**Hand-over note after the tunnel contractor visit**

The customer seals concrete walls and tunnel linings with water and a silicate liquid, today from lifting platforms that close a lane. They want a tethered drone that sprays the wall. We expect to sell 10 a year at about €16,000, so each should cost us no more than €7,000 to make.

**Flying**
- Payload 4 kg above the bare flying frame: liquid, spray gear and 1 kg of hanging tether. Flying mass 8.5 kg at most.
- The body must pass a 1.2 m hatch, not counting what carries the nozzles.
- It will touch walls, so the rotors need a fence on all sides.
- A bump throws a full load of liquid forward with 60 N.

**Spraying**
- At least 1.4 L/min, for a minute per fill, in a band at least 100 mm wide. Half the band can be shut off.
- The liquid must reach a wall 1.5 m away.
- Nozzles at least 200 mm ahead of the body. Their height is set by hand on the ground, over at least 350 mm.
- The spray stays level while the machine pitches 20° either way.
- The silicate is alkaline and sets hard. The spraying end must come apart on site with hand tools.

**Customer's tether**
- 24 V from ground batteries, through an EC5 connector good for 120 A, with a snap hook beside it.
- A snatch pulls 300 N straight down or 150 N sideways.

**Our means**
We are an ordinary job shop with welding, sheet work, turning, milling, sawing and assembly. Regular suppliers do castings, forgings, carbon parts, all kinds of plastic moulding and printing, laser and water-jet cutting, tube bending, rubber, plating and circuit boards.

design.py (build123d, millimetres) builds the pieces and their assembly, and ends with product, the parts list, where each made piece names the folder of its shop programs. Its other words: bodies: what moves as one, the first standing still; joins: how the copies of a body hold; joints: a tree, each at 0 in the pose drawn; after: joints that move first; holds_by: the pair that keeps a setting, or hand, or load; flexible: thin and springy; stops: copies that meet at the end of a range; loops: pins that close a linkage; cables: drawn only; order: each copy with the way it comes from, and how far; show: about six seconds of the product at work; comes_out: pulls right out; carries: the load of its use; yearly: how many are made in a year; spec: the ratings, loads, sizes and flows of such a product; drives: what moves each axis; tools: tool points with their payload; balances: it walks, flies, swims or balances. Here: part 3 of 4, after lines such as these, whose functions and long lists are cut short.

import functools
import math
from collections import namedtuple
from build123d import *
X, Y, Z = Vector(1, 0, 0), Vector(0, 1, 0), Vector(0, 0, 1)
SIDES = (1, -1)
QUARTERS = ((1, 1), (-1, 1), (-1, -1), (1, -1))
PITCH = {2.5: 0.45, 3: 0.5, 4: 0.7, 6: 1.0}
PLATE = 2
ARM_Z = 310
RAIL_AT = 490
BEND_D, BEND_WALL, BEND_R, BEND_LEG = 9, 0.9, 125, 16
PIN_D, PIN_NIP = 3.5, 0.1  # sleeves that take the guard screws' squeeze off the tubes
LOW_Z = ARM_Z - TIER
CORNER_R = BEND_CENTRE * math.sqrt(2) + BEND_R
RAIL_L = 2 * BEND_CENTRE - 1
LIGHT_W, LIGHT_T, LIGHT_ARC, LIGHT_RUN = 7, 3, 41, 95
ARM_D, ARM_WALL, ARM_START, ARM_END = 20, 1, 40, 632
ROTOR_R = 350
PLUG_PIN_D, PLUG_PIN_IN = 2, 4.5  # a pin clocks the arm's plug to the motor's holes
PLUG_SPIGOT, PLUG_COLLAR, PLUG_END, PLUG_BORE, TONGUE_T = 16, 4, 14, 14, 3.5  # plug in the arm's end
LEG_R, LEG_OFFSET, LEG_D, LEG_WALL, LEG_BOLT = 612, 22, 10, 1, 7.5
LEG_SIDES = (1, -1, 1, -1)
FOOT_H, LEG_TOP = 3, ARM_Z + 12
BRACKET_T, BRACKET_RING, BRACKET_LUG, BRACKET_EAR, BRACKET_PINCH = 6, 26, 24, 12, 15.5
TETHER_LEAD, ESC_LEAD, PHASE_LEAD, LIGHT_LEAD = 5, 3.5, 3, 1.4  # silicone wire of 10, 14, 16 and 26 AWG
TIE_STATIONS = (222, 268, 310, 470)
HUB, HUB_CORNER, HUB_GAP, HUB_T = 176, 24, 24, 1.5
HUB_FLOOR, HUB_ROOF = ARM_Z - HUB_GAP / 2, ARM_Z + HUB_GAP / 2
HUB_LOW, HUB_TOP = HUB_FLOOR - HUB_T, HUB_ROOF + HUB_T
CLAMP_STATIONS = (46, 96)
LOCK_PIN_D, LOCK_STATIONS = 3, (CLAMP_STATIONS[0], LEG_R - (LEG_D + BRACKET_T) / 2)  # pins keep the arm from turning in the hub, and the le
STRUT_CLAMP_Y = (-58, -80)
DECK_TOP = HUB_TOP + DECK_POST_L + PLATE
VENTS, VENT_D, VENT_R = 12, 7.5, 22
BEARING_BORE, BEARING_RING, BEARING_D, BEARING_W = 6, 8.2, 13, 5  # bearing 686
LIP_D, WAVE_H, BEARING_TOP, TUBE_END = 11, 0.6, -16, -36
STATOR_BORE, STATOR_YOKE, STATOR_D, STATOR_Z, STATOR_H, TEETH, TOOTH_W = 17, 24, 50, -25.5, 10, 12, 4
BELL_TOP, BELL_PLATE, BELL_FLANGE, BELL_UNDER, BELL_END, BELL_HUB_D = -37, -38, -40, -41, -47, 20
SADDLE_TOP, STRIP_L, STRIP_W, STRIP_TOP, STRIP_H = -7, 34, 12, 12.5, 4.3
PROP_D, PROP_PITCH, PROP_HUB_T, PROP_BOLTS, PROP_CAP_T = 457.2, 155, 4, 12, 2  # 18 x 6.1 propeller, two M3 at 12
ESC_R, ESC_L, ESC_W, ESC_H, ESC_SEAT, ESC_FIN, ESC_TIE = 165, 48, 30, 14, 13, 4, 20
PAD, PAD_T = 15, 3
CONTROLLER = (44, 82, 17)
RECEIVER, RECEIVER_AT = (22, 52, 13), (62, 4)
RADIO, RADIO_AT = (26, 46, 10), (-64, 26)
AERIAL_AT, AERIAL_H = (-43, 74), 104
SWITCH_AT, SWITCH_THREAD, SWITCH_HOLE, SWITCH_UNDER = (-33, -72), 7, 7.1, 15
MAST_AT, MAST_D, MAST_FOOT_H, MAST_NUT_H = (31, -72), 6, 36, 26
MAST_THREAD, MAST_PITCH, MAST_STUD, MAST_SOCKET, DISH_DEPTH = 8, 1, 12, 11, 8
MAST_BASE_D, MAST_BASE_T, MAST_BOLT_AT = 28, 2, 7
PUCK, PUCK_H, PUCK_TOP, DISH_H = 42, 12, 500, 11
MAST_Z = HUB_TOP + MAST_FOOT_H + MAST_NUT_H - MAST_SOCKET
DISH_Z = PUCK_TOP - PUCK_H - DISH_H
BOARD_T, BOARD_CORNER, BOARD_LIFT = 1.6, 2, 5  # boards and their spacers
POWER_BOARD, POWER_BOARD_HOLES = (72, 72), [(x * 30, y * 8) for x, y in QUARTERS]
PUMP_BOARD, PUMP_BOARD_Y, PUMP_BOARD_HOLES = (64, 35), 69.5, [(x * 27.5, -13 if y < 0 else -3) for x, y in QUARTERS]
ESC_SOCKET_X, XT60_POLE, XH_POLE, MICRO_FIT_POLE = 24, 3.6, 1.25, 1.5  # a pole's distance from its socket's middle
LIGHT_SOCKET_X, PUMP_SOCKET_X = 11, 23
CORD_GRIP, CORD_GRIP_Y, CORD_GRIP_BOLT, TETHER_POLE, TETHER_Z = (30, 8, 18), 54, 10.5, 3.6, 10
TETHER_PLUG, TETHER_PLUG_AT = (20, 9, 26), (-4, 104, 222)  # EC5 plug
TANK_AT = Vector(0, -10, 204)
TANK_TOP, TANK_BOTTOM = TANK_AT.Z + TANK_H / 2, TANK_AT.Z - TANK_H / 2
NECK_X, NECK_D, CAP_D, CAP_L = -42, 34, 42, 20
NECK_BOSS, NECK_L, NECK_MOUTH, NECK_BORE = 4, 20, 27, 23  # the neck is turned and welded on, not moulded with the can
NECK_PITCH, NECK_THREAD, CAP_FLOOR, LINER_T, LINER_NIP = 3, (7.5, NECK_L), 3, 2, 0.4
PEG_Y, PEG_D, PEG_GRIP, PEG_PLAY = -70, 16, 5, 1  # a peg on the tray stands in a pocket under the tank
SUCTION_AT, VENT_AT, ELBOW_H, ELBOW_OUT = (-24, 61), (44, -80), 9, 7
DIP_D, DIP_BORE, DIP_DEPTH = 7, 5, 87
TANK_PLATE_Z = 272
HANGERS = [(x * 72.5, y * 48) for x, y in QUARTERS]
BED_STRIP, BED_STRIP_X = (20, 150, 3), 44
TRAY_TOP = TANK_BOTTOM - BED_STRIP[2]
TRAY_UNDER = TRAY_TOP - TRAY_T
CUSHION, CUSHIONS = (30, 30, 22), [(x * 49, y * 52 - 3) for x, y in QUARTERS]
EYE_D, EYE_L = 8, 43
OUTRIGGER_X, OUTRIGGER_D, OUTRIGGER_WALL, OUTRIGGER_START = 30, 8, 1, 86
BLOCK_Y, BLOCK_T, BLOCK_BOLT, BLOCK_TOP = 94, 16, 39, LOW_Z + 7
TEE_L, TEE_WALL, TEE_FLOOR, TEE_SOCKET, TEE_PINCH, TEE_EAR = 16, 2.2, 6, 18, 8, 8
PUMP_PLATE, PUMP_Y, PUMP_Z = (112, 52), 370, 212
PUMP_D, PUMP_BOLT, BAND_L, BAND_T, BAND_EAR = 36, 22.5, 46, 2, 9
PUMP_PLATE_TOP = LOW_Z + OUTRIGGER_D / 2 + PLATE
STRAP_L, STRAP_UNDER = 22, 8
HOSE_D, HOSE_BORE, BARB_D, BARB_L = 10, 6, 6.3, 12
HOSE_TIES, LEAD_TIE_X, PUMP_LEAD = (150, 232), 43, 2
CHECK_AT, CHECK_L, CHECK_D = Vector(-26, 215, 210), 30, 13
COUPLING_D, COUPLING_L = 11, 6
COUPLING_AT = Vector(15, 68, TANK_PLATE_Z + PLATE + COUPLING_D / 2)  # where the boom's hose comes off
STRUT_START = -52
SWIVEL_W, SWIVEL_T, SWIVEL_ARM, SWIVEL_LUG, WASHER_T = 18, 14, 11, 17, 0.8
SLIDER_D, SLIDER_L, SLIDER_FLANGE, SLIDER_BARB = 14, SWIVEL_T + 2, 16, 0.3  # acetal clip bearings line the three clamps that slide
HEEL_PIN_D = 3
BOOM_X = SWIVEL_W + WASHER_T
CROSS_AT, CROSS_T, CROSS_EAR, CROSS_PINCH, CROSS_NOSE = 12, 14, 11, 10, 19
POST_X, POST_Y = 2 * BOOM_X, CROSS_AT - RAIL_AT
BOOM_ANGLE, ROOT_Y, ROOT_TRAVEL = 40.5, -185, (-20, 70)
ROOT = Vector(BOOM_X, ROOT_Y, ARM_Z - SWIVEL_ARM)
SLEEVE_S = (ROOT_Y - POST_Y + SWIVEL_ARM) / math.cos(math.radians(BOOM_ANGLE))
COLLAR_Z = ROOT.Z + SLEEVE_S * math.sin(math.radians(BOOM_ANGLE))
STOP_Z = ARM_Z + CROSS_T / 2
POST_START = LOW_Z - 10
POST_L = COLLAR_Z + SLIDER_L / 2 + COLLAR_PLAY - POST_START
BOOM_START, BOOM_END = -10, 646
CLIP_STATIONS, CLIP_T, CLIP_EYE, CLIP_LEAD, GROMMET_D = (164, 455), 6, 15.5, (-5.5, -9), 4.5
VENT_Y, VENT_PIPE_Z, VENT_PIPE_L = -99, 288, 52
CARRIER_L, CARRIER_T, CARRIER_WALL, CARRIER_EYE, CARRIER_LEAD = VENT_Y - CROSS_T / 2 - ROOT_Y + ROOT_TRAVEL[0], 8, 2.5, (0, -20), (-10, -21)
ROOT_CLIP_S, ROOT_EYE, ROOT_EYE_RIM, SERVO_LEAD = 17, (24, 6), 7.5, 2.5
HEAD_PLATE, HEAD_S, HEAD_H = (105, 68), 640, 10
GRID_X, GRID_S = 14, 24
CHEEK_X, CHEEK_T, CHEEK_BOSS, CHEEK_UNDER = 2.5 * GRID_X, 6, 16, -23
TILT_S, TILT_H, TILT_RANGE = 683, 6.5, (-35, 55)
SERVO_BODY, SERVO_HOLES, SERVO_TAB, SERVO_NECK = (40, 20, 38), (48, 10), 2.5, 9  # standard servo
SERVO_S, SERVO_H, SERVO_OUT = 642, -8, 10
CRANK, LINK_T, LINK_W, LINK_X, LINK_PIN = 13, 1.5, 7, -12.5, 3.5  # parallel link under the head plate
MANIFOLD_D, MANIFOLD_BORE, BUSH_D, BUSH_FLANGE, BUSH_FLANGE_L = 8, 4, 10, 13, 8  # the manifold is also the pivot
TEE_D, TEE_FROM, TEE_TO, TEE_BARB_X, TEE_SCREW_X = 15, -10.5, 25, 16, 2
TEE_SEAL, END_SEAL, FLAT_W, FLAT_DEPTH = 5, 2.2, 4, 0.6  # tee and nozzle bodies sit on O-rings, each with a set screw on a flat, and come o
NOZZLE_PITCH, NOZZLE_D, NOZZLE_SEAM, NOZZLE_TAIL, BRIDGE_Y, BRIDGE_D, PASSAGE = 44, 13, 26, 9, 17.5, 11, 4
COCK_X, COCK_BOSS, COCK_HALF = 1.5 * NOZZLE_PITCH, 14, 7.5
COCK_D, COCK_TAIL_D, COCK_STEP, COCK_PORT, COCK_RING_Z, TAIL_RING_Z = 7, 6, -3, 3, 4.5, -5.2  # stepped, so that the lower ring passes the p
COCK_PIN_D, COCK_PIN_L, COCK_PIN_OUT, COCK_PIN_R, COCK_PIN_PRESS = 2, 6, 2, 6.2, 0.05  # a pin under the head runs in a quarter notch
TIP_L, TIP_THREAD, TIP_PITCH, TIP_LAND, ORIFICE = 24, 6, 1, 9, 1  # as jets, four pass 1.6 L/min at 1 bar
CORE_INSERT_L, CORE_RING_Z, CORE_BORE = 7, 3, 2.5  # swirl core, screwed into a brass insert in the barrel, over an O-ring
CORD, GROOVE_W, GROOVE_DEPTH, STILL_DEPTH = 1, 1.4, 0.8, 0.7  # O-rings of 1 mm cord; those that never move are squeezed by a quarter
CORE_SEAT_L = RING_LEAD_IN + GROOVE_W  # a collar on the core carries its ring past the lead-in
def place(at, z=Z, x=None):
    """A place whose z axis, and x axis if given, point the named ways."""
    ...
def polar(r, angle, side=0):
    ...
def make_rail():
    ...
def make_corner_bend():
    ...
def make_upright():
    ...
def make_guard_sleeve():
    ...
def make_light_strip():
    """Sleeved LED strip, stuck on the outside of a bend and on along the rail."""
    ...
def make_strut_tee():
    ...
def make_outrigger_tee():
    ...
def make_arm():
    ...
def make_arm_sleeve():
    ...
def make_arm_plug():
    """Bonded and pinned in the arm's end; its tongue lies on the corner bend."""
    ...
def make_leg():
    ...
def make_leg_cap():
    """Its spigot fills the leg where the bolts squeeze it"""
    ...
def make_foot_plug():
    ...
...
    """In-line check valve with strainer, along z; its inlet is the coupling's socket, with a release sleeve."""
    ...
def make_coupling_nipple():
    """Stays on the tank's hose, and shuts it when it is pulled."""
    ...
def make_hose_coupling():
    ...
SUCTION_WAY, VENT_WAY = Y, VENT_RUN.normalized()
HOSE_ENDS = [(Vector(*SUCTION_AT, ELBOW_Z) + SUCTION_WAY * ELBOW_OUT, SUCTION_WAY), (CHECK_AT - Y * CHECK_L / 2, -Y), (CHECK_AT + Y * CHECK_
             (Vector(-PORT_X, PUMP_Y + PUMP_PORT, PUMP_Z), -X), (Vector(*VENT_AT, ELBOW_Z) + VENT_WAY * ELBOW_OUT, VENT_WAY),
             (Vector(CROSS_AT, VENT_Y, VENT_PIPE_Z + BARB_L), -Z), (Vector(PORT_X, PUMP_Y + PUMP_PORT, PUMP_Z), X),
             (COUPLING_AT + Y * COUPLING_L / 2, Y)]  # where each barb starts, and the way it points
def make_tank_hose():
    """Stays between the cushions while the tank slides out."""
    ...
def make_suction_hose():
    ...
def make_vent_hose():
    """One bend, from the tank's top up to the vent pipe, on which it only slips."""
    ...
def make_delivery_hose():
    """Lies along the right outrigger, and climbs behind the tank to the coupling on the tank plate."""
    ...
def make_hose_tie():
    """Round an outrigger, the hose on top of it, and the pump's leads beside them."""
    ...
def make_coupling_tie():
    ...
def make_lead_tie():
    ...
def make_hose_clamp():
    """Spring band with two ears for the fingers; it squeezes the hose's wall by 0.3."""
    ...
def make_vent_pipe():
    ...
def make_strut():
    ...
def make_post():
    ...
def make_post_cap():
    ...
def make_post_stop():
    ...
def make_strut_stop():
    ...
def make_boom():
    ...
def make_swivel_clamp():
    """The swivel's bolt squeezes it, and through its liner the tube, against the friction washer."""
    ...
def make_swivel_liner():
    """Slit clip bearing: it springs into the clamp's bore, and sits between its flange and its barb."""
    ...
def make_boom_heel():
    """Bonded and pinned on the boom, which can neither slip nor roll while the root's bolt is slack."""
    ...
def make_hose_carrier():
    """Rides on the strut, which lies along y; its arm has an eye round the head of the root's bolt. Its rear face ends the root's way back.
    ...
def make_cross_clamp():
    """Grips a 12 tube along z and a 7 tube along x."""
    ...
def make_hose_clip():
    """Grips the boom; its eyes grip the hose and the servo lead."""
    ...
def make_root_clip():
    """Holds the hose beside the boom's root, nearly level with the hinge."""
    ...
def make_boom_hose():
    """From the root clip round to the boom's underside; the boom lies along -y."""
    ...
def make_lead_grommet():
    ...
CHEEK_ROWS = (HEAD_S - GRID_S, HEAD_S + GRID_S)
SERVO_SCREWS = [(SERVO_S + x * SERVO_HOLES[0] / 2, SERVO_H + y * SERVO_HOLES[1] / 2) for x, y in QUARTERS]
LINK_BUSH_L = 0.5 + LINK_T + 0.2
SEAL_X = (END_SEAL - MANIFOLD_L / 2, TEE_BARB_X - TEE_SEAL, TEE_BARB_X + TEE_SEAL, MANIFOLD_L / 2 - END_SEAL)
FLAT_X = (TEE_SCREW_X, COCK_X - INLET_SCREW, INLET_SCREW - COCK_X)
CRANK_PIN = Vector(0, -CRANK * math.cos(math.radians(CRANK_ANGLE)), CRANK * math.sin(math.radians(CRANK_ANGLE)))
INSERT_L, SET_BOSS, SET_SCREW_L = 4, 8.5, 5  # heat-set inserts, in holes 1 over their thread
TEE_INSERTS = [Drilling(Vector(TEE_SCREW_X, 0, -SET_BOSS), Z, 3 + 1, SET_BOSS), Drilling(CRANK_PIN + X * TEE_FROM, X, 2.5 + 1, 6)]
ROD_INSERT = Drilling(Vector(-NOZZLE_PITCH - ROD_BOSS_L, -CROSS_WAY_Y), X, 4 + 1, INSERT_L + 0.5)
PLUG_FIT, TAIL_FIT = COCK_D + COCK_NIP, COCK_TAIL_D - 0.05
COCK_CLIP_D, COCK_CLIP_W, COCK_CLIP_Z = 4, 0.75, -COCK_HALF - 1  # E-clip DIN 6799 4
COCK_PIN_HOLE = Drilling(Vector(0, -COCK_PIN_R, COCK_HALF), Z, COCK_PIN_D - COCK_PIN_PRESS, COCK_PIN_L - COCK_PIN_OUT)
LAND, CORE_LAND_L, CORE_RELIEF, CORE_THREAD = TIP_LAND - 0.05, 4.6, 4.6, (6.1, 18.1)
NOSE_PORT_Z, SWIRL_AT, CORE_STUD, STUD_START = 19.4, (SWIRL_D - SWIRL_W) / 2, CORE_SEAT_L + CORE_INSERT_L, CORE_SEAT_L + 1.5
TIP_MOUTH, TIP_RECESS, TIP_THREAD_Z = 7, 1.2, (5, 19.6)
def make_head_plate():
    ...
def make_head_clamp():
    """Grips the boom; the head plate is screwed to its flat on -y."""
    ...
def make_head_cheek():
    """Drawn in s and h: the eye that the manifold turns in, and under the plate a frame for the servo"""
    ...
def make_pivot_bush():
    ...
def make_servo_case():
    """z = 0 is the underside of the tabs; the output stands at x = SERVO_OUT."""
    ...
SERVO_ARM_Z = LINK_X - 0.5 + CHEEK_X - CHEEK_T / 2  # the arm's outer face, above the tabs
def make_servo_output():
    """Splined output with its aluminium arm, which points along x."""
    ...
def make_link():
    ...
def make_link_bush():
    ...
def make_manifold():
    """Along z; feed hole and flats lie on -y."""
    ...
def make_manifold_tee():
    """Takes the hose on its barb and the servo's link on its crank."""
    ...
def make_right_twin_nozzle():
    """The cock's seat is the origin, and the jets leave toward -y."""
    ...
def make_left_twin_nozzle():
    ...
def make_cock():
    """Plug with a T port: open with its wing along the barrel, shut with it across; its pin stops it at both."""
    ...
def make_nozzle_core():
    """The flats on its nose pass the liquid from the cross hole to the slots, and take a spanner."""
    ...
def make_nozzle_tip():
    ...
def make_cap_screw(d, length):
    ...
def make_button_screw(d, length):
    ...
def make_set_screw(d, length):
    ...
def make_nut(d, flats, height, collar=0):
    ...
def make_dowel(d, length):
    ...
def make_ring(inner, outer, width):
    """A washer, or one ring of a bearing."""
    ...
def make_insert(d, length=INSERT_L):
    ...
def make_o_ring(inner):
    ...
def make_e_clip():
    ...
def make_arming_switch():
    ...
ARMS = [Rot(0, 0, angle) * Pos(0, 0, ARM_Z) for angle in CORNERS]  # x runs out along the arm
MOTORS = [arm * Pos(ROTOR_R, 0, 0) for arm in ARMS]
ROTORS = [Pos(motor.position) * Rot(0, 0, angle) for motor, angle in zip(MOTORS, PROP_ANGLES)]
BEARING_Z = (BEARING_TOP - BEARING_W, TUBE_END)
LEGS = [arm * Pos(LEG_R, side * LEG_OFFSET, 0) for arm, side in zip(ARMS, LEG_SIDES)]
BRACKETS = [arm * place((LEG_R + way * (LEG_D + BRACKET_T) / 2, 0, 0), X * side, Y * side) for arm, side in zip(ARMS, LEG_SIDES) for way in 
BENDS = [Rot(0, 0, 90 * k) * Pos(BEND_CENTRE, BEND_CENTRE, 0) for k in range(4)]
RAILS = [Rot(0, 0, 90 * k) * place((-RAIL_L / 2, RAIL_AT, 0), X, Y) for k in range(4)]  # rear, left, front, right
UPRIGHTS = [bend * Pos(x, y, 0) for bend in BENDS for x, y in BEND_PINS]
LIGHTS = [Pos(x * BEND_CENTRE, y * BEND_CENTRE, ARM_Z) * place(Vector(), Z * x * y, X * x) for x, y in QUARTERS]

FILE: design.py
TEES = [Pos(0, -RAIL_AT, ARM_Z), *[Pos(side * OUTRIGGER_X, RAIL_AT, LOW_Z) * Rot(0, 0, 180) for side in SIDES]]
CROSSES = [Pos(POST_X, POST_Y, LOW_Z), Pos(POST_X, POST_Y, ARM_Z), place((0, VENT_Y, ARM_Z), -Y, Z)]
PUMP = Pos(0, PUMP_Y, PUMP_Z)
BOOM = Pos(ROOT) * Rot(-BOOM_ANGLE, 0, 0) * Pos(0, 0, -SWIVEL_ARM)  # s runs along -y
ELBOWS = [place((*SUCTION_AT, TANK_TOP), Z, SUCTION_WAY), place((*VENT_AT, TANK_TOP), Z, VENT_WAY)]
NECK = place(TANK_AT + TANK_MOUTH.at, -Y)
PADS = [Pos(x * 12, y * 30, DECK_TOP) for x, y in QUARTERS] + [Pos(x, y + side * 13, HUB_TOP) for x, y in (RECEIVER_AT, RADIO_AT) for side in SIDES]
POWER_BOARD_Z, PUMP_BOARD_Z = HUB_TOP + BOARD_LIFT, HUB_FLOOR + BOARD_LIFT
BOARD_SCREWS = [Pos(x, y, POWER_BOARD_Z) for x, y in POWER_BOARD_HOLES] + [Pos(x, y, PUMP_BOARD_Z) for x, y in PUMP_BOARD_SCREWS]
DOWN = Rot(180, 0, 0)


def on_boom(s, h=0, x=0):
    return BOOM * Pos(x, -s, h)


def round_boom(s, ears=1):
    """The place of a clamp on the boom, with its ears up or down."""
    return on_boom(s) * place(Vector(), -Y, X * ears)


def spot(at, x=0, y=0, z=0):
    return (at * Pos(x, y, z)).position


def way(at, direction):
    return spot(at, *direction) - at.position


COLLAR = Vector(POST_X, POST_Y - SWIVEL_ARM, COLLAR_Z)
SLIDER = Pos(0, ROOT_Y, ARM_Z)
SWIVELS = [SLIDER * place(Vector(), Y, X), round_boom(SLEEVE_S), Pos(POST_X, POST_Y, COLLAR_Z) * Rot(0, 0, 180)]
PIVOTS = [place(ROOT - X * BOOM_X / 2, X), place(COLLAR - X * BOOM_X / 2, -X)]  # the middle of each friction washer; z points to the nut
CLIPS = [round_boom(s) for s in (*CLIP_STATIONS, ROOT_CLIP_S)]
HEAD_CLAMPS = [round_boom(s, -1) for s in (HEAD_S - GRID_S, HEAD_S)]
CHEEKS = [BOOM * place(X * side * CHEEK_X, -X, -Y) for side in (-1, 1)]
HEAD_SCREWS = [on_boom(s, HEAD_H + PLATE, side * GRID_X / 2) for s in (HEAD_S - GRID_S, HEAD_S) for side in SIDES]
HEAD_SCREWS += [on_boom(s, HEAD_H + PLATE, side * CHEEK_X) for side in (-1, 1) for s in CHEEK_ROWS]
SERVO = on_boom(SERVO_S, SERVO_H, CHEEK_T / 2 - CHEEK_X) * place(Vector(), X, -Y)
SERVO_AXIS = spot(SERVO, SERVO_OUT)
TILT = Pos(on_boom(TILT_S, TILT_H).position)  # the nozzles lie level
SERVO_PIN, TILT_PIN = (Vector(BOOM_X + LINK_X, at.Y, at.Z) + CRANK_PIN for at in (SERVO_AXIS, TILT.position))
LINK_BUSHES = [place(SERVO_PIN - X * 0.5, X), place(TILT_PIN + X * (LINK_T + 0.5), -X)]
COCKS = [TILT * Pos(side * COCK_X, 0, 0) for side in SIDES]
NOZZLES = [TILT * place(((1.5 - k) * NOZZLE_PITCH, -NOZZLE_SEAM, 0), -Y, X) for k in range(4)]
SET_SCREWS = [TILT * Pos(x, 0, 0) * DOWN for x in FLAT_X]
ROD_SCREWS = [at * place((side * ROD_INSERT.at.X, ROD_INSERT.at.Y, 0), -X * side) for at, side in zip(COCKS, SIDES)]
TEE_BARB = spot(TILT, TEE_BARB_X, 0, -TEE_D / 2 - 1)
CLAMPED_ENDS = [*HOSE_ENDS[:5], *HOSE_ENDS[6:], (COUPLING_AT - Y * COUPLING_L / 2, -Y), (TEE_BARB, -Z)]

if __name__ == "__main__":
    rail, corner_bend, upright, light_strip = make_rail(), make_corner_bend(), make_upright(), make_light_strip()
    arm_tube, arm_plug, leg, leg_cap, foot_plug, leg_bracket = make_arm(), make_arm_plug(), make_leg(), make_leg_cap(), make_foot_plug(), make_leg_bracket()
    arm_clamp, strut_clamp, arm_tie = make_arm_clamp(), make_strut_clamp(), make_arm_tie()
    esc, esc_saddle, esc_tie = make_esc(), make_esc_saddle(), make_esc_tie()
    motor_base, motor_bell, motor_shaft = make_motor_base(), make_motor_bell(), make_motor_shaft()
    guard_sleeve, arm_sleeve, hub_spacer, shaft_sleeve = make_guard_sleeve(), make_arm_sleeve(), make_hub_spacer(), make_shaft_sleeve()
    stator_core, stator_winding, magnet_ring = make_stator_core(), make_stator_winding(), make_magnet_ring()
    motor_saddle, motor_strip, propeller_cap = make_motor_saddle(), make_motor_strip(), make_propeller_cap()
    left_propeller, right_propeller = make_left_propeller(), make_right_propeller()
    inner_ring, outer_ring = make_ring(BEARING_BORE, BEARING_RING, BEARING_W), make_ring(BEARING_RING + 0.1, BEARING_D, BEARING_W)
    deck_post, foam_pad, board_spacer = make_deck_post(), make_foam_pad(), make_board_spacer()
    hanger_rod, hanger_spacer = make_hanger_rod(), make_hanger_spacer()
    bed_strip, tank_cushion, tank_grommet, tank_elbow = make_bed_strip(), make_tank_cushion(), make_tank_grommet(), make_tank_elbow()
    outrigger, outrigger_tee, hose_clamp, lead_grommet = make_outrigger(), make_outrigger_tee(), make_hose_clamp(), make_lead_grommet()
    swivel_clamp, swivel_liner, cross_clamp, hose_clip, hose_tie = make_swivel_clamp(), make_swivel_liner(), make_cross_clamp(), make_hose_clip(), make_hose_tie()
    head_clamp, head_cheek, pivot_bush, link_bush = make_head_clamp(), make_head_cheek(), make_pivot_bush(), make_link_bush()
    cock, e_clip, nozzle_core, nozzle_tip = make_cock(), make_e_clip(), make_nozzle_core(), make_nozzle_tip()
    cock_ring, tail_ring, tip_ring = (make_o_ring(d - 2 * GROOVE_DEPTH) for d in (PLUG_FIT, TAIL_FIT, LAND))
    core_ring, manifold_ring = make_o_ring(TIP_THREAD), make_o_ring(MANIFOLD_D - 2 * STILL_DEPTH)
    rod_washer, wave_washer = make_ring(4.3, 9, WASHER_T), make_ring(LIP_D, BEARING_D - 0.2, WAVE_H)
    plug_pin, cock_pin, lock_pin = make_dowel(PLUG_PIN_D, ARM_D), make_dowel(COCK_PIN_D, COCK_PIN_L), make_dowel(LOCK_PIN_D, HUB_GAP)
    rod_insert, core_insert = make_insert(4), make_insert(TIP_THREAD, CORE_INSERT_L)
    cap = {size: make_cap_screw(*size)
           for size in [(2.5, 12), (3, 6), (3, 8), (3, 10), (3, 12), (3, 14), (3, 20), (3, 25), (3, 30), (3, 35), (3, 40), (3, 45), (3, 55), (4, 45)]}
    button = {size: make_button_screw(*size) for size in [(2.5, 6), (2.5, 16), (2.5, 20), (3, 6), (3, 8), (3, 12), (3, 35), (4, 6), (4, 8), (4, 10)]}
    lock_nut, pivot_nut, tee_nut, set_screw = make_nut(3, 5.5, 2.4, 1.6), make_nut(4, 7, 3.2, 1.8), make_nut(2.5, 5, 2, 0.75), make_set_screw(3, SET_SCREW_L)
    shaft_washer, pivot_washer, insert = make_ring(3.2, 7, 0.5), make_ring(4.3, 9, WASHER_T), make_insert(3)
    lying = place(Vector(), X, Y)  # z along x, y up

    assembly = Compound(children=[
        *[Pos(0, 0, z) * at * rail for z in (LOW_Z, ARM_Z) for at in RAILS],  # Rail
        *[Pos(0, 0, z) * at * corner_bend for z in (LOW_Z, ARM_Z) for at in BENDS],  # Corner bend
        *[at * Pos(0, 0, LOW_Z + BEND_D / 2) * upright for at in UPRIGHTS],  # Upright
        *[at * Pos(0, 0, z) * guard_sleeve for z in (LOW_Z + PIN_NIP / 2, ARM_Z - PIN_NIP / 2) for at in UPRIGHTS],  # Guard sleeve
        *[at * Pos(0, 0, LOW_Z - BEND_D / 2) * DOWN * button[2.5, 16] for at in UPRIGHTS],  # Guard screw
        *[at * Pos(0, 0, ARM_Z + BEND_D / 2) * button[2.5, 16] for k, at in enumerate(UPRIGHTS) if k % 3 != 1],  # Guard screw
        *[at * Pos(0, 0, ARM_Z + BEND_D / 2 + TONGUE_T) * button[2.5, 20] for at in UPRIGHTS[1::3]],  # Corner screw
        *[at * light_strip for at in LIGHTS],  # Light strip
        TEES[0] * make_strut_tee(),  # Strut tee-1
        *[at * outrigger_tee for at in TEES[1:]],  # Outrigger tee
        *[at * Pos(0, -TEE_PINCH - 1, TEE_EAR / 2) * cap[2.5, 12] for at in TEES],  # Tee screw
        *[at * Pos(0, -TEE_PINCH - 1, -TEE_EAR / 2) * DOWN * tee_nut for at in TEES],  # Tee nut
        *[at * Pos(ARM_START, 0, 0) * lying * arm_tube for at in ARMS],  # Arm
        *[at * Pos(x, y, 0) * arm_sleeve for at in MOTORS for x, y in MOTOR_SCREWS[:2]],  # Arm sleeve
        *[at * Pos(ARM_END, 0, 0) * lying * arm_plug for at in ARMS],  # Arm plug
        *[at * Pos(ARM_END - PLUG_PIN_IN, 0, -ARM_D / 2) * plug_pin for at in ARMS],  # Plug pin
        *[at * leg_bracket for at in BRACKETS],  # Leg bracket
        *[at * place((-BRACKET_PINCH, BRACKET_EAR / 2, 0), Y) * cap[3, 12] for at in BRACKETS],  # Bracket screw
        *[at * Pos(r, 0, -HUB_GAP / 2) * lock_pin for at in ARMS for r in LOCK_STATIONS],  # Lock pin
        *[at * place(Z * (FOOT_H - ARM_Z), Z, Y) * leg for at in LEGS],  # Leg
        *[at * place(Z * (LEG_TOP - ARM_Z), Z, Y) * leg_cap for at in LEGS],  # Leg cap
        *[at * Pos(0, 0, -ARM_Z) * foot_plug for at in LEGS],  # Foot plug
        *[at * place((LEG_D / 2 + BRACKET_T, 0, side * LEG_BOLT), X) * cap[3, 30] for at in LEGS for side in SIDES],  # Leg bolt
        *[at * place((-LEG_D / 2 - BRACKET_T, 0, side * LEG_BOLT), -X) * lock_nut for at in LEGS for side in SIDES],  # Leg nut
        *[at * Pos(r, 0, 0) * lying * arm_tie for at in ARMS for r in TIE_STATIONS],  # Arm tie
        Pos(0, 0, HUB_LOW) * make_lower_hub_plate(),  # Lower hub plate-1
        Pos(0, 0, HUB_ROOF) * make_upper_hub_plate(),  # Upper hub plate-1
        *[at * Pos(r, 0, 0) * lying * arm_clamp for at in ARMS for r in CLAMP_STATIONS],  # Arm clamp
        *[place((0, y, ARM_Z), -Y, X) * strut_clamp for y in STRUT_CLAMP_Y],  # Strut clamp
        *[Pos(x, y, HUB_TOP) * cap[3, 20] for x, y in SLIT_SCREWS],  # Root screw
        *[Pos(x, y, HUB_TOP) * cap[3, 6] for x, y in SOLID_SCREWS],  # Hub screw
        *[Pos(x, y, HUB_LOW) * DOWN * cap[3, 6] for x, y in ROOT_SCREWS + MAST_BOLTS],  # Hub screw
        *[at * motor_base for at in MOTORS],  # Motor base
        *[at * stator_core for at in MOTORS],  # Stator core
        *[at * stator_winding for at in MOTORS],  # Stator winding
        *[at * Pos(0, 0, z) * outer_ring for at in MOTORS for z in BEARING_Z],  # Bearing outer ring

        *[at * Pos(0, 0, z) * inner_ring for at in MOTORS for z in BEARING_Z],  # Bearing inner ring
        *[at * shaft_sleeve for at in MOTORS],  # Shaft sleeve
        *[at * Pos(0, 0, LIP_TOP) * wave_washer for at in MOTORS],  # Wave washer
        *[at * motor_shaft for at in ROTORS],  # Motor shaft
        *[at * motor_bell for at in ROTORS],  # Motor bell
        *[at * magnet_ring for at in ROTORS],  # Magnet ring
        *[at * Pos(0, 0, BEARING_TOP) * shaft_washer for at in ROTORS],  # Shaft washer
        *[at * Pos(0, 0, BEARING_TOP + 0.5) * button[3, 6] for at in ROTORS],  # Shaft screw
        *[at * Pos(0, 0, BELL_END - PROP_HUB_T / 2) * left_propeller for at in ROTORS[0::2]],  # Left propeller
        *[at * Pos(0, 0, BELL_END - PROP_HUB_T / 2) * right_propeller for at in ROTORS[1::2]],  # Right propeller
        *[at * Pos(0, 0, BELL_END - PROP_HUB_T - PROP_CAP_T) * propeller_cap for at in ROTORS],  # Propeller cap
        *[at * Pos(x, y, BELL_END - PROP_HUB_T - PROP_CAP_T) * DOWN * button[3, 12] for at in ROTORS for x, y in PROP_SCREWS],  # Propeller screw
        *[at * motor_saddle for at in MOTORS],  # Motor saddle
        *[at * motor_strip for at in MOTORS],  # Motor strip
        *[at * Pos(x, y, STRIP_TOP) * button[3, 35] for at in MOTORS for x, y in MOTOR_SCREWS[:2]],  # Motor bolt
        *[at * Pos(x, y, SADDLE_TOP) * cap[3, 14] for at in MOTORS for x, y in MOTOR_SCREWS[2:]],  # Saddle screw
        *[at * Pos(ESC_R, 0, 0) * esc_saddle for at in ARMS],  # ESC saddle
        *[at * Pos(ESC_R, 0, ESC_SEAT) * esc for at in ARMS],  # ESC
        *[at * Pos(ESC_R + side * ESC_TIE, 0, 0) * lying * esc_tie for at in ARMS for side in SIDES],  # ESC tie
        *[Pos(x, y, HUB_TOP) * deck_post for x, y in DECK_POSTS],  # Deck post
        Pos(0, 0, DECK_TOP - PLATE) * make_deck(),  # Deck-1
        *[at * button[3, 8] for z, turn in ((HUB_ROOF, DOWN), (DECK_TOP, Rot())) for at in [Pos(x, y, z) * turn for x, y in DECK_POSTS]],  # Deck screw
        Pos(0, 0, POWER_BOARD_Z) * make_power_board(),  # Power board-1
        Pos(0, PUMP_BOARD_Y, PUMP_BOARD_Z) * make_pump_board(),  # Pump board-1
        *[at * Pos(0, 0, -BOARD_LIFT) * board_spacer for at in BOARD_SCREWS],  # Board spacer
        *[at * Pos(0, 0, BOARD_T) * cap[3, 14] for at in BOARD_SCREWS],  # Board screw
        *[at * Pos(0, 0, -BOARD_LIFT - HUB_T) * DOWN * lock_nut for at in BOARD_SCREWS],  # Board nut
        *[at * foam_pad for at in PADS],  # Foam pad
        Pos(0, 0, DECK_TOP + PAD_T) * make_flight_controller(),  # Flight controller-1
        Pos(*RECEIVER_AT, HUB_TOP + PAD_T) * make_receiver(),  # Receiver-1
        Pos(*RADIO_AT, HUB_TOP + PAD_T) * make_telemetry_radio(),  # Telemetry radio-1
        Pos(*AERIAL_AT, HUB_TOP) * make_aerial(),  # Aerial-1
        Pos(*AERIAL_AT, HUB_ROOF) * DOWN * make_nut(6, 10, 3.2),  # Aerial nut-1
        Pos(*SWITCH_AT, HUB_ROOF) * make_arming_switch(),  # Arming switch-1
        Pos(*SWITCH_AT, HUB_TOP) * make_nut(SWITCH_THREAD, 10, 1.8),  # Switch nut-1
        Pos(*MAST_AT, HUB_TOP) * make_mast_foot(),  # Mast foot-1
        *[Pos(x, y, HUB_FLOOR) * hub_spacer for x, y in MAST_BOLTS],  # Hub spacer
        *[Pos(x, y, HUB_TOP + MAST_BASE_T) * cap[3, 10] for x, y in MAST_BOLTS],  # Mast bolt
        Pos(*MAST_AT, HUB_TOP + MAST_FOOT_H) * make_mast_nut(),  # Mast nut-1
        Pos(*MAST_AT, MAST_Z) * make_mast(),  # Mast-1
        Pos(*MAST_AT, DISH_Z) * make_mast_dish(),  # Mast dish-1
        Pos(*MAST_AT, PUCK_TOP - PUCK_H) * make_compass_puck(),  # Compass puck-1
        Pos(0, CORD_GRIP_Y, HUB_TOP) * make_cord_grip(),  # Cord grip-1
        Pos(0, CORD_GRIP_Y, HUB_TOP) * make_grip_cap(),  # Grip cap-1
        *[Pos(x, y, HUB_TOP + CORD_GRIP[2]) * cap[3, 25] for x, y in CORD_GRIP_BOLTS],  # Grip screw
        *[Pos(x, y, HUB_ROOF) * DOWN * lock_nut for x, y in CORD_GRIP_BOLTS],  # Grip nut
        Pos(TETHER_PLUG_AT) * make_tether_plug(),  # Tether plug-1
        Pos(0, 0, TANK_PLATE_Z) * make_tank_plate(),  # Tank plate-1
        *[Pos(x, y, TANK_PLATE_Z + PLATE) * hanger_spacer for x, y in HANGERS],  # Hanger spacer
        *[Pos(x, y, TRAY_TOP) * hanger_rod for x, y in HANGERS],  # Hanger rod
        *[Pos(x, y, HUB_FLOOR) * cap[3, 35] for x, y in HANGERS],  # Hanger screw
        Pos(0, 0, TRAY_UNDER) * make_tray(),  # Tray-1
        *[Pos(x, y, TRAY_UNDER) * DOWN * cap[3, 10] for x, y in HANGERS],  # Tray screw
        *[Pos(side * BED_STRIP_X, 0, TRAY_TOP) * bed_strip for side in SIDES],  # Bed strip
        *[Pos(x - CUSHION[2] / 2, y, TANK_PLATE_Z - CUSHION[1] / 2) * lying * tank_cushion for x, y in CUSHIONS],  # Tank cushion
        Pos(0, 0, TRAY_UNDER - EYE_L) * make_tether_eye(),  # Tether eye-1
        Pos(0, 0, TRAY_TOP) * button[4, 10],  # Eye screw-1
        Pos(0, PEG_Y, TRAY_TOP) * make_tank_peg(),  # Tank peg-1
        Pos(0, PEG_Y, TRAY_UNDER) * DOWN * button[4, 8],  # Peg screw-1
        Pos(TANK_AT) * make_tank(),  # Tank-1
        NECK * make_tank_neck(),  # Tank neck-1
        NECK * Pos(0, 0, CAP_Z) * make_tank_cap(),  # Tank cap-1
        NECK * Pos(0, 0, NECK_L - LINER_NIP) * make_cap_liner(),  # Cap liner-1
        *[at * tank_grommet for at in ELBOWS],  # Tank grommet
        *[at * tank_elbow for at in ELBOWS],  # Tank elbow
        Pos(*SUCTION_AT, TANK_TOP - DIP_DEPTH) * make_dip_tube(),  # Dip tube-1
        Pos(0, BLOCK_Y, TRAY_TOP) * make_outrigger_block(),  # Outrigger block-1
        *[Pos(x, y, TRAY_UNDER) * DOWN * cap[3, 40] for x, y in BLOCK_BOLTS],  # Block bolt
        *[Pos(x, y, BLOCK_TOP) * lock_nut for x, y in BLOCK_BOLTS],  # Block nut
        *[place((side * OUTRIGGER_X, OUTRIGGER_START, LOW_Z), Y) * outrigger for side in SIDES],  # Outrigger
        Pos(0, PUMP_Y, PUMP_PLATE_TOP - PLATE) * make_pump_plate(),  # Pump plate-1
        Pos(0, PUMP_Y, LOW_Z) * make_pump_strap(),  # Pump strap-1
        PUMP * DOWN * make_pump_cradle(),  # Pump cradle-1
        PUMP * make_pump_band(),  # Pump band-1
        *[PUMP * Pos(x, y, BAND_EAR) * cap[3, 55] for x, y in PUMP_BOLTS],  # Pump bolt
        *[Pos(x, PUMP_Y + y, LOW_Z - STRAP_UNDER) * DOWN * lock_nut for x, y in PUMP_BOLTS],  # Pump nut
        PUMP * make_pump_motor(),  # Pump motor-1
        PUMP * make_pump_rotor(),  # Pump rotor-1
        PUMP * make_pump_housing(),  # Pump housing-1
        PUMP * make_pump_diaphragm(),  # Pump diaphragm-1
        PUMP * make_pump_head(),  # Pump head-1
        *[PUMP * place(hole.at, -Y) * cap[3, 45] for hole in PUMP_SCREWS],  # Pump head screw
        place(CHECK_AT, Y) * make_check_valve(),  # Check valve-1
        place(CHECK_AT, Y) * make_coupling_nipple(),  # Coupling nipple-1
        Pos() * make_tank_hose(),  # Tank hose-1
        Pos() * make_suction_hose(),  # Suction hose-1
        Pos() * make_vent_hose(),  # Vent hose-1
        Pos() * make_delivery_hose(),  # Delivery hose-1
        place(COUPLING_AT, Y) * make_hose_coupling(),  # Hose coupling-1
        *[place(at + along * 2, along, X if along.Z else Z.cross(along)) * hose_clamp for at, along in CLAMPED_ENDS],  # Hose clamp
        *[place((OUTRIGGER_X, y, LOW_Z), -Y, X) * hose_tie for y in HOSE_TIES],  # Hose tie
        place(COUPLING_AT - Z * COUPLING_D / 2, -Y, X) * make_coupling_tie(),  # Coupling tie-1
        place((LEAD_TIE_X, PUMP_Y, PUMP_PLATE_TOP), -Y, X) * make_lead_tie(),  # Lead tie-1
        Pos(CROSS_AT, VENT_Y, VENT_PIPE_Z) * make_vent_pipe(),  # Vent pipe-1
        place((0, STRUT_START, ARM_Z), -Y) * make_strut(),  # Strut-1
        Pos(POST_X, POST_Y, POST_START) * make_post(),  # Post-1
        Pos(POST_X, POST_Y, POST_START + POST_L) * make_post_cap(),  # Post cap-1
        Pos(POST_X, POST_Y, STOP_Z) * make_post_stop(),  # Post stop-1
        SLIDER * place(-Y * (SLIDER_L / 2 + ROOT_TRAVEL[1]), -Y) * make_strut_stop(),  # Strut stop-1
        *[at * cross_clamp for at in CROSSES],  # Cross clamp
        *[at * Pos(0, -CROSS_NOSE, CROSS_T / 2) * cap[3, 14] for at in CROSSES],  # Nose screw
        *[at * place((-CROSS_EAR / 2, CROSS_PINCH, 0), -X) * cap[3, 10] for at in CROSSES + CLIPS + HEAD_CLAMPS],  # Pinch screw
        *[at * swivel_clamp for at in SWIVELS],  # Swivel clamp
        *[at * swivel_liner for at in SWIVELS],  # Swivel liner
        SLIDER * make_hose_carrier(),  # Hose carrier-1
        *[at * Pos(0, 0, -WASHER_T / 2) * pivot_washer for at in PIVOTS],  # Friction washer
        *[at * Pos(0, 0, -SWIVEL_W - WASHER_T / 2) * DOWN * cap[4, 45] for at in PIVOTS],  # Swivel bolt
        *[at * Pos(0, 0, SWIVEL_W + WASHER_T / 2) * pivot_washer for at in PIVOTS],  # Swivel washer
        *[at * Pos(0, 0, SWIVEL_W + 1.5 * WASHER_T) * pivot_nut for at in PIVOTS],  # Swivel nut
        round_boom(BOOM_START) * make_boom(),  # Boom-1
        round_boom(0) * make_boom_heel(),  # Boom heel-1
        BOOM * place(-X * SWIVEL_W / 2, X) * make_dowel(HEEL_PIN_D, SWIVEL_W),  # Heel pin-1
        *[at * hose_clip for at in CLIPS[:2]],  # Hose clip
        CLIPS[2] * make_root_clip(),  # Root clip-1
        BOOM * make_boom_hose(),  # Boom hose-1
        *[at * Pos(*CLIP_LEAD) * lead_grommet for at in CLIPS],  # Lead grommet
        *[at * head_clamp for at in HEAD_CLAMPS],  # Head clamp
        on_boom(HEAD_S, HEAD_H) * make_head_plate(),  # Head plate-1
        *[at * head_cheek for at in CHEEKS],  # Head cheek
        *[at * button[3, 6] for at in HEAD_SCREWS],  # Head screw
        *[TILT * place(X * side * (CHEEK_X + CHEEK_T / 2), X * side) * pivot_bush for side in (-1, 1)],  # Pivot bush
        SERVO * make_servo_case(),  # Servo case-1
        place(SERVO_AXIS, X, CRANK_PIN) * make_servo_output(),  # Servo output-1
        *[on_boom(s, h, CHEEK_T / 2 - CHEEK_X + SERVO_TAB) * lying * cap[3, 8] for s, h in SERVO_SCREWS],  # Servo screw
        place(SERVO_PIN, X, TILT_PIN - SERVO_PIN) * make_link(),  # Link-1
        *[at * link_bush for at in LINK_BUSHES],  # Link bush
        *[at * Pos(0, 0, LINK_BUSH_L) * button[2.5, 6] for at in LINK_BUSHES],  # Link screw
        TILT * lying * make_manifold(),  # Manifold-1
        *[TILT * Pos(x, 0, 0) * lying * manifold_ring for x in SEAL_X],  # Manifold O-ring
        TILT * make_manifold_tee(),  # Manifold tee-1
        COCKS[0] * make_right_twin_nozzle(),  # Right twin nozzle-1
        COCKS[1] * make_left_twin_nozzle(),  # Left twin nozzle-1
        TILT * place(TEE_INSERTS[1].at, -X) * make_insert(2.5),  # Crank insert-1
        *[at * Pos(0, 0, SET_BOSS) * insert for at in SET_SCREWS],  # Set insert
        *[at * Pos(0, 0, MANIFOLD_D / 2 - FLAT_DEPTH + SET_SCREW_L) * set_screw for at in SET_SCREWS],  # Set screw
        *[at * rod_insert for at in ROD_SCREWS],  # Rodding insert
        *[at * rod_washer for at in ROD_SCREWS],  # Rodding washer
        *[at * Pos(0, 0, WASHER_T) * button[4, 6] for at in ROD_SCREWS],  # Rodding screw
        *[at * cock for at in COCKS],  # Cock
        *[at * Pos(0, 0, COCK_RING_Z) * cock_ring for at in COCKS],  # Cock O-ring
        *[at * Pos(0, 0, TAIL_RING_Z) * tail_ring for at in COCKS],  # Tail O-ring
        *[at * Pos(0, 0, COCK_CLIP_Z) * e_clip for at in COCKS],  # Cock clip
        *[at * Pos(COCK_PIN_HOLE.at - Z * COCK_PIN_OUT) * cock_pin for at in COCKS],  # Cock pin
        *[at * Pos(0, 0, -CORE_SEAT_L) * core_insert for at in NOZZLES],  # Core insert
        *[at * nozzle_core for at in NOZZLES],  # Nozzle core
        *[at * Pos(0, 0, GROOVE_W / 2 - CORE_SEAT_L) * core_ring for at in NOZZLES],  # Core O-ring
        *[at * Pos(0, 0, CORE_RING_Z) * tip_ring for at in NOZZLES],  # Tip O-ring
        *[at * nozzle_tip for at in NOZZLES],  # Nozzle tip
    ])


# The product

ROTOR_NAMES = ("rear right rotor", "rear left rotor", "front left rotor", "front right rotor")
PROPELLERS = ("Left propeller-1", "Right propeller-1", "Left propeller-2", "Right propeller-2")
TWINS = ("Right twin nozzle-1", "Left twin nozzle-1")
TUBE = SHEET = "aluminium 7075-T6"
LAMINATE, ALLOY, NYLON, ACETAL = "phenolic laminate", "aluminium 6061-T6", "PA12", "acetal (POM)"
CARBON, BLACK, BRIGHT, HOSE = "#26261f anodised aluminium", "#1b1b1b plastic", "aluminium", "#e9e9ee rubber"
MOTOR_KIT = "frameless outrunner motor 5010 300 KV 24 V 700 W"
CHECK_UNIT = "self-sealing quick coupling with check valve and strainer, 6 mm barbs"
PUMP_UNIT = "diaphragm pump with brushed motor 24 V 15 W, 1.6 L/min at 1 bar, bypass at 2.5 bar"
SERVO_UNIT = "splash-proof metal-gear servo 40 x 20, 5 V 6 W, 1.5 N m and 2.5 A at stall"


def copies(name, first, last=None):
    return [f"{name}-{k}" for k in range(first, (last or first) + 1)]


def share(name, k, count=1):
    """The copies of a piece that belong to the k-th corner or side."""
    return copies(name, k * count + 1, (k + 1) * count)


def made(name, material, finish, **more):
    return {name: {"folder": name.lower().replace(" ", "_"), "material": material, "finish": finish, **more}}


def bought(name, what, finish=None, material=None, grams=None, **more):
    return {name: {key: value for key, value in {"bought": what, "finish": finish, "material": material, "grams": grams, **more}.items() if value}}


def thread(male, d, pitch, start, end):
    return [{"male": male, "d": d, "pitch": pitch, "from": start, "to": end}]


def put(names, source=None, travel=40):
    names = [names] if isinstance(names, str) else names
    return {"put": names} if source is None else {"put": names, "from": source, "travel": travel}


def tied(names, how="tied"):
    return [{"put": [name], "in_place": how} for name in names]


def group(name, steps):
    return {"group": name, "steps": steps}


def lead(d, finish, *stops):
    """A cable through points. A body's name before a point puts that point and the next ones on it; (point, direction) fixes its heading."""
    body, path = "frame", []
    for stop in stops:
        if isinstance(stop, str):
            body = stop
        else:
            path.append((body, Vector(stop[0]), Vector(stop[1])) if len(stop := tuple(stop)) == 2 else (body, Vector(stop), None))
    through = []
    for k, (body, at, heading) in enumerate(path):
        near = [(b - a).normalized() for a, b in ((path[max(k - 1, 0)][1], at), (at, path[min(k + 1, len(path) - 1)][1])) if a != b]
        through.append([body, at, (heading or sum(near, Vector())).normalized()])
    return {"d": d, "finish": finish, "through": through}


def ring_steps(tier):
    """One ring of the guard: a front and a rear half, pushed together along the side rails."""
    rear, left, front, right = share("Rail", tier, 4)
    bends = share("Corner bend", tier, 4)
    on_front, on_rear = ([["Cross clamp-1"], ["Strut tee-1", "Cross clamp-2"]][tier], [copies("Outrigger tee", 1, 2), []][tier])
    return [group(f"rear rail {tier}", [put(rear), *[put(name, X, RAIL_L / 2 + 50) for name in on_rear[::-1]], put(bends[0], X), put(bends[1], -X)]),
            group(f"ring {tier}", [put(front), *[put(name, X, RAIL_L / 2 + 20) for name in on_front], put(bends[3], X), put(bends[2], -X),
                                   put([left, right], Y), put(f"@rear rail {tier}", Y)])]


def arm_steps(k):
    """A motor, a leg, and the arm that carries both."""
    out, one = way(ARMS[k], X), lambda name: share(name, k)
    bearings = list(zip(share("Bearing outer ring", k, 2), share("Bearing inner ring", k, 2)))
    return [group(f"bell {k}", [put(one("Motor bell")), put(one("Motor shaft"), -Z), put(one("Magnet ring"), Z)]),
            group(f"motor {k}", [put(one("Motor base")), put(list(bearings[1]), -Z), put(one("Shaft sleeve"), Z), put(one("Wave washer"), Z),
                                 put(list(bearings[0]), Z), put(one("Stator core") + one("Stator winding"), -Z), put(f"@bell {k}", -Z), put(one("Shaft washer"), Z),
                                 put(one("Shaft screw"), Z), put(one("Motor saddle"), Z), put(share("Saddle screw", k, 2), Z)]),
            group(f"leg {k}", [put(one("Leg")), put(one("Leg cap"), Z), put(one("Foot plug"), -Z)]),
            group(f"arm {k}", [put(one("Arm")), put(share("Arm clamp", k, 2), -out, 70), put(one("Arm plug"), out), put(one("Plug pin"), Z),
                               put(share("Leg bracket", k, 2), out, 60), put(f"@leg {k}", -Z), put(share("Leg bolt", k, 2), out),
                               put(share("Leg nut", k, 2), -out, 15), put(share("Bracket screw", k, 2), Z),
                               put(share("Lock pin", k, 2), Z), put(f"@motor {k}", -Z),
                               put(share("Arm sleeve", k, 2), Z), put(one("Motor strip"), Z), put(share("Motor bolt", k, 2), Z, 50),
                               put(one("ESC saddle"), Z), put(one("ESC"), Z), *tied(share("ESC tie", k, 2) + share("Arm tie", k, len(TIE_STATIONS)))])]


def arm_leads(k):
    """Supply and signal to a speed controller, its three phases to the motor, and the light's twin lead."""
    arm, side, (x, y) = ARMS[k], LEG_SIDES[k], QUARTERS[k]
    out, at = way(arm, X), lambda r, v, w: spot(arm, r, side * v, w)
    esc_in, esc_out, socket_z = ESC_R - ESC_L / 2, ESC_R + ESC_L / 2, POWER_BOARD_Z + BOARD_T + 4
    leads = [lead(ESC_LEAD, finish, *[((x * (ESC_SOCKET_X + pole * XT60_POLE), y * (POWER_BOARD[1] / 2 + v), socket_z), Y * y) for v in (-10, 6)],
                  (at(72, 12.5 - 2 * pole, 24), out), at(100, 13 - pole, 22 + 2 * pole), (at(esc_in, 12.5, 20.5 + 2.5 * pole), out))
             for pole, finish in ((-x * y, RED), (x * y, DARK))]
    header = (header_pin(3.5 + x * (3.5 if y < 0 else 1.5)), Y)
    round_deck = [(x * 24, 52, 366), (x * 32, 36, 358), (x * 33, -20, 353), (x * 54, -34, 349)] if y < 0 else [(x * 20, 60, 362), (x * 50, 58, 352)]
    leads.append(lead(1.5, DARK, header, *round_deck, at(104, -13, 28), (at(esc_in, -12.5, 21), out)))
    vent = polar(VENT_R, 135)
    for n in (-1, 0, 1):
        on_top = lambda r: (at(r, -3.1 * n, 11.6 - 0.4 * abs(n)), out)
        r, v = polar(1.8, 120 * n)
        into_motor = lambda w: (at(ROTOR_R + vent[0] + r, -vent[1] - v, w), -Z)
        leads.append(lead(PHASE_LEAD, DARK, (at(esc_out, -5 * n, ESC_SEAT + 5), out), on_top(TIE_STATIONS[0] - 6), on_top(TIE_STATIONS[2] + 2),
                          at(329 - 2 * n, -11 - 2 * n, 9.5 - n), into_motor(-7), into_motor(STATOR_Z + 2)))
    for pole, finish in ((1, RED), (-1, DARK)):
        beside = lambda r: (at(r, *polar(10.8, 141 - 4 * pole)), out)
        socket = PUMP_BOARD_REAR + X * (x * (LIGHT_SOCKET_X + 2 * y) + pole)
        over_board = [*u_turn(socket, OVER_BOARD + 0.7 * pole), ((x * (4.2 + y), 60, OVER_BOARD + 0.7 * pole), -Y), ((x * (4.2 + y), 48, OVER_BOARD + 0.7 * pole), -Y)]
        in_hub = [(u, v, ARM_Z + 0.7 * pole) for u, v in ((x * (7 + y), 26), (x * 24, y * 5), (x * 60, y * 14), (x * 90, y * 48))]
        over_bracket = [at(r, v - 0.7 * pole, w) for r, v, w in ((LEG_R - 12, -9, 15), (LEG_R + 12, -3, 16), (CORNER_R + 2, 7, 13))]
        leads.append(lead(LIGHT_LEAD, finish, *over_board, *in_hub, at(122, -13, 6 + 0.7 * pole),
                          beside(esc_in), beside(LEG_R - 40), *over_bracket, (at(CORNER_R + 5.5, 12 - 0.7 * pole, LIGHT_W / 2), -Z)))
    return leads


def u_turn(socket, z):
    """Out of a socket at the pump board's rear, and back over it at that height."""
    behind, rise = socket + Y * 8, (z - socket.Z) / 2
    return [(socket, Y), (behind, Y), (behind + (Y + Z) * rise, Z), (behind + Z * 2 * rise, -Y)]


def header_pin(k):
    return Vector((k - 3.5) * 4.4, CONTROLLER[1] / 2, DECK_TOP + PAD_T + CONTROLLER[2] - 3)


def lid_socket(side, row):
    return Vector(side * 11, -6 + 11 * row, DECK_TOP + PAD_T + CONTROLLER[2] - 4), -Z


RED, DARK = "#c8321e rubber", "black rubber"
UP_BOOM, OFF_BOOM = way(BOOM, -Y), way(BOOM, Z)
PUMP_BOARD_REAR, OVER_BOARD = Vector(0, PUMP_BOARD_Y + PUMP_BOARD[1] / 2 - 3, PUMP_BOARD_Z + 4.5), HUB_ROOF - 2
through_carrier = lambda eye: [(spot(SLIDER, eye[0], y, eye[1]), -Y) for y in (CARRIER_L + 2, CARRIER_L - CARRIER_T - 2)]
LOOP_Z = TANK_PLATE_Z + PLATE + HOSE_D / 2
under_boom = lambda s: (on_boom(s, -CLIP_EYE).position, UP_BOOM)
beside_boom = lambda s: (on_boom(s, CLIP_LEAD[1], CLIP_LEAD[0]).position, UP_BOOM)

product = {
    "name": "Tethered repair-material spraying drone",
    "yearly": 10,
    "balances": True,
    "pieces": {
        **made("Rail", TUBE, CARBON), **made("Corner bend", ALLOY, "#f0a828 anodised aluminium"), **made("Upright", TUBE, CARBON),
        **made("Guard sleeve", "stainless steel 303", "stainless steel"), **made("Strut tee", NYLON, BLACK), **made("Outrigger tee", NYLON, BLACK),
        **made("Arm", TUBE, CARBON), **made("Arm sleeve", ALLOY, BRIGHT), **made("Arm plug", ALLOY, BRIGHT), **made("Leg bracket", ALLOY, BRIGHT),
        **made("Leg", TUBE, CARBON), **made("Leg cap", ALLOY, BRIGHT),
        **made("Lower hub plate", SHEET, CARBON), **made("Upper hub plate", SHEET, "#33332b anodised aluminium"), **made("Arm clamp", ALLOY, CARBON),
        **made("Strut clamp", ALLOY, BRIGHT),
        **made("Motor base", ALLOY, "#e2bd5a anodised aluminium"), **made("Shaft sleeve", ALLOY, BRIGHT),
        **made("Motor shaft", "stainless steel 303", "stainless steel"), **made("Motor bell", ALLOY, CARBON),
        **made("Propeller cap", ALLOY, CARBON), **made("Motor saddle", ALLOY, BRIGHT), **made("Motor strip", ALLOY, BRIGHT), **made("ESC saddle", NYLON, BLACK),
        **made("Deck post", TUBE, CARBON), **made("Deck", LAMINATE, "#3c3b33 plastic"), **made("Board spacer", ACETAL, BLACK),
        **made("Foam pad", "foam", "black rubber"),
        **made("Power board", "FR4", "green"), **made("Pump board", "FR4", "green"), **made("Cord grip", NYLON, BLACK), **made("Grip cap", NYLON, BLACK),
        **made("Hub spacer", TUBE, CARBON), **made("Mast foot", TUBE, BRIGHT, threads=thread(True, MAST_THREAD, MAST_PITCH, *[Z * z for z in STUD_THREAD])),
        **made("Mast nut", ALLOY, "#b81c24 anodised aluminium", threads=thread(False, MAST_THREAD, MAST_PITCH, Vector(), Z * NUT_TAPPED)),
        **made("Mast", TUBE, CARBON), **made("Mast dish", ALLOY, CARBON),
        **made("Tank plate", LAMINATE, BLACK), **made("Hanger spacer", TUBE, CARBON), **made("Hanger rod", TUBE, CARBON), **made("Tray", SHEET, CARBON),
        **made("Bed strip", "rubber EPDM", "black rubber"), **made("Tank cushion", "foam", "black rubber"), **made("Tether eye", TUBE, CARBON),
        **made("Tank", "HDPE", "#eeeedd plastic"), **made("Tank peg", ALLOY, CARBON),
        **made("Tank neck", "HDPE", "#eeeedd plastic", threads=thread(True, NECK_D, NECK_PITCH, *[Z * z for z in NECK_THREAD])),

        **made("Outrigger block", NYLON, BLACK), **made("Outrigger", TUBE, CARBON), **made("Pump plate", LAMINATE, "#55534a plastic"),
        **made("Pump strap", NYLON, BLACK),
        **made("Pump cradle", NYLON, "white plastic"), **made("Pump band", NYLON, "white plastic"), **made("Vent pipe", ACETAL, "white plastic"),
        **made("Strut", TUBE, CARBON), **made("Post", TUBE, CARBON), **made("Post cap", ALLOY, BRIGHT), **made("Post stop", TUBE, CARBON),
        **made("Boom", TUBE, CARBON), **made("Boom heel", ALLOY, BRIGHT), **made("Strut stop", TUBE, CARBON), **made("Root clip", ALLOY, BRIGHT),
        **made("Hose carrier", NYLON, BLACK),
        **made("Cross clamp", ALLOY, BRIGHT), **made("Swivel clamp", ALLOY, BRIGHT), **made("Hose clip", ALLOY, BRIGHT), **made("Head clamp", ALLOY, BRIGHT),
        **made("Head plate", LAMINATE, "#33332f plastic"), **made("Head cheek", ALLOY, BRIGHT), **made("Pivot bush", ACETAL, "white plastic"),
        **made("Link", ALLOY, BRIGHT), **made("Link bush", "brass C360", "brass"), **made("Manifold", "stainless steel 304", "stainless steel"),
        **made("Manifold tee", NYLON, "#b9b9a5 paint"), **made("Cock", ACETAL, "#e8402a plastic"),
        **made("Right twin nozzle", NYLON, "#2b2a26 paint"), **made("Left twin nozzle", NYLON, "#2b2a26 paint"),
        **made("Nozzle core", "brass C360", "brass", threads=thread(True, TIP_THREAD, TIP_PITCH, *[Z * z for z in CORE_THREAD])
               + thread(True, TIP_THREAD, TIP_PITCH, -Z * STUD_START, -Z * CORE_STUD)),
        **made("Nozzle tip", ACETAL, "#2b2a26 plastic", threads=thread(False, TIP_THREAD, TIP_PITCH, *[Z * z for z in TIP_THREAD_Z])),
        **bought("Stator core", MOTOR_KIT, "steel", "electrical steel", 63), **bought("Stator winding", MOTOR_KIT, "copper", "copper", 38),
        **bought("Magnet ring", MOTOR_KIT, "blackened steel", "steel", 46),
        **bought("Wave washer", "bearing wave washer 11 x 12.8, 1.2 free, 20 N at 0.6", "steel", "spring steel"),
        **bought("Bearing outer ring", "BEARING 686"), **bought("Bearing inner ring", "BEARING 686"),
        **bought("Left propeller", "carbon propeller 18 x 6.1 CCW", "#4a493c plastic", "carbon fibre", 32),
        **bought("Right propeller", "carbon propeller 18 x 6.1 CW", "#4a493c plastic", "carbon fibre", 32),
        **bought("ESC", "brushless speed controller 24 V 40 A", CARBON, "aluminium", 52),
        **bought("Flight controller", "flight controller with gyros and barometer 5 V 2 W", "#4b4b48 plastic", "ABS", 38),
        **bought("Receiver", "radio control receiver 2.4 GHz 5 V 0.3 W", "#c9c9c4 plastic", "ABS", 12),
        **bought("Telemetry radio", "telemetry radio 5 V 0.5 W", "#8f948c plastic", "ABS", 14),
        **bought("Aerial", "bulkhead whip aerial", BLACK, "TPE", 11, threads=thread(True, 6, 1, -Z * HUB_T, -Z * 8)),
        **bought("Compass puck", "compass and GPS module 5 V 0.3 W", "#5d5948 plastic", "ABS", 18),
        **bought("Arming switch", "panel push switch M7, 24 V 1 A", BLACK, "PA6", threads=thread(True, SWITCH_THREAD, 0.75, Vector(), Z * 7)),
        **bought("Switch nut", "panel nut M7 x 0.75", "stainless steel", "brass", threads=thread(False, SWITCH_THREAD, 0.75, Vector(), Z * 1.8)),
        **bought("Tether plug", "EC5 plug 24 V 120 A", "#4038b8 plastic", "PA6", 12),
        **bought("Light strip", "self-adhesive LED strip in silicone 12 V 1.5 W", "#f2f0e4 rubber", "silicone", 5),
        **bought("Servo case", SERVO_UNIT, BLACK, "PA6-GF30", 56),
        **bought("Servo output", SERVO_UNIT, BRIGHT, "aluminium", 4,
                 threads=thread(False, 2.5, PITCH[2.5], (CRANK, 0, SERVO_ARM_Z), (CRANK, 0, SERVO_ARM_Z - 4))),
        **bought("Pump motor", PUMP_UNIT, "#55544e paint", "steel", 105,
                 threads=[thread(False, 3, PITCH[3], tap.at, tap.at + Y * tap.depth)[0] for tap in PUMP_TAPS]),
        **bought("Pump rotor", PUMP_UNIT, "copper", "steel", 62),
        **bought("Pump housing", PUMP_UNIT, "#77776f plastic", "PA6-GF30", 15), **bought("Pump diaphragm", PUMP_UNIT, "black rubber", "rubber EPDM", 4),
        **bought("Pump head", PUMP_UNIT, "#e3cf98 plastic", "PP", 30),
        **bought("Check valve", CHECK_UNIT, "brass", "brass", 24), **bought("Coupling nipple", CHECK_UNIT, "brass", "brass", 8),
        **bought("Swivel liner", "slit clip bearing 12 x 14 x 14", "white plastic", ACETAL, flexible=True),
        **bought("Tank elbow", "push-in tank elbow, 6 mm barb and 5 mm tail", "white plastic", "PP", 3),
        **bought("Tank grommet", "top-hat grommet 8 x 11", "black rubber", "rubber EPDM"), **bought("Dip tube", "silicone tube 5 x 7", HOSE, "silicone"),
        **bought("Tank cap", "screw cap 34 x 3", "white plastic", "PP", 8, threads=thread(False, NECK_D, NECK_PITCH, Vector(), Z * (CAP_DEPTH - LINER_T))),
        **bought("Cap liner", "cap liner 34 x 2", "black rubber", "rubber EPDM"),
        **{name: {"bought": "braided silicone hose 6 x 10", "finish": HOSE, "material": "silicone"}
           for name in ("Tank hose", "Suction hose", "Vent hose", "Delivery hose", "Boom hose")},
        **bought("Hose coupling", "straight hose coupling, 6 mm barbs", "white plastic", "PP"),
        **bought("Hose clamp", "spring hose clip 10 mm", "blackened steel", "stainless spring steel 301"),
        **bought("Foot plug", "rubber tube plug 10 mm", "black rubber", "rubber EPDM", 1),
        **bought("Lead grommet", "rubber grommet 4.5 mm", "black rubber", "rubber EPDM"),
        **bought("Arm tie", "cable tie 3 x 100", BLACK, "PA6", flexible=True), **bought("ESC tie", "cable tie 3 x 150", BLACK, "PA6", flexible=True),
        **{name: {"bought": "cable tie 3 x 100", "finish": BLACK, "material": "PA6", "flexible": True} for name in ("Hose tie", "Coupling tie", "Lead tie")},
        **{name: {"bought": size, "material": "rubber EPDM"}
           for name, size in {"Cock O-ring": "ORING 5x1", "Tail O-ring": "ORING 4x1", "Tip O-ring": "ORING 7x1",
                              "Core O-ring": "ORING 6x1", "Manifold O-ring": "ORING 6.5x1"}.items()},
        **bought("Rodding washer", "NYLON M4"),
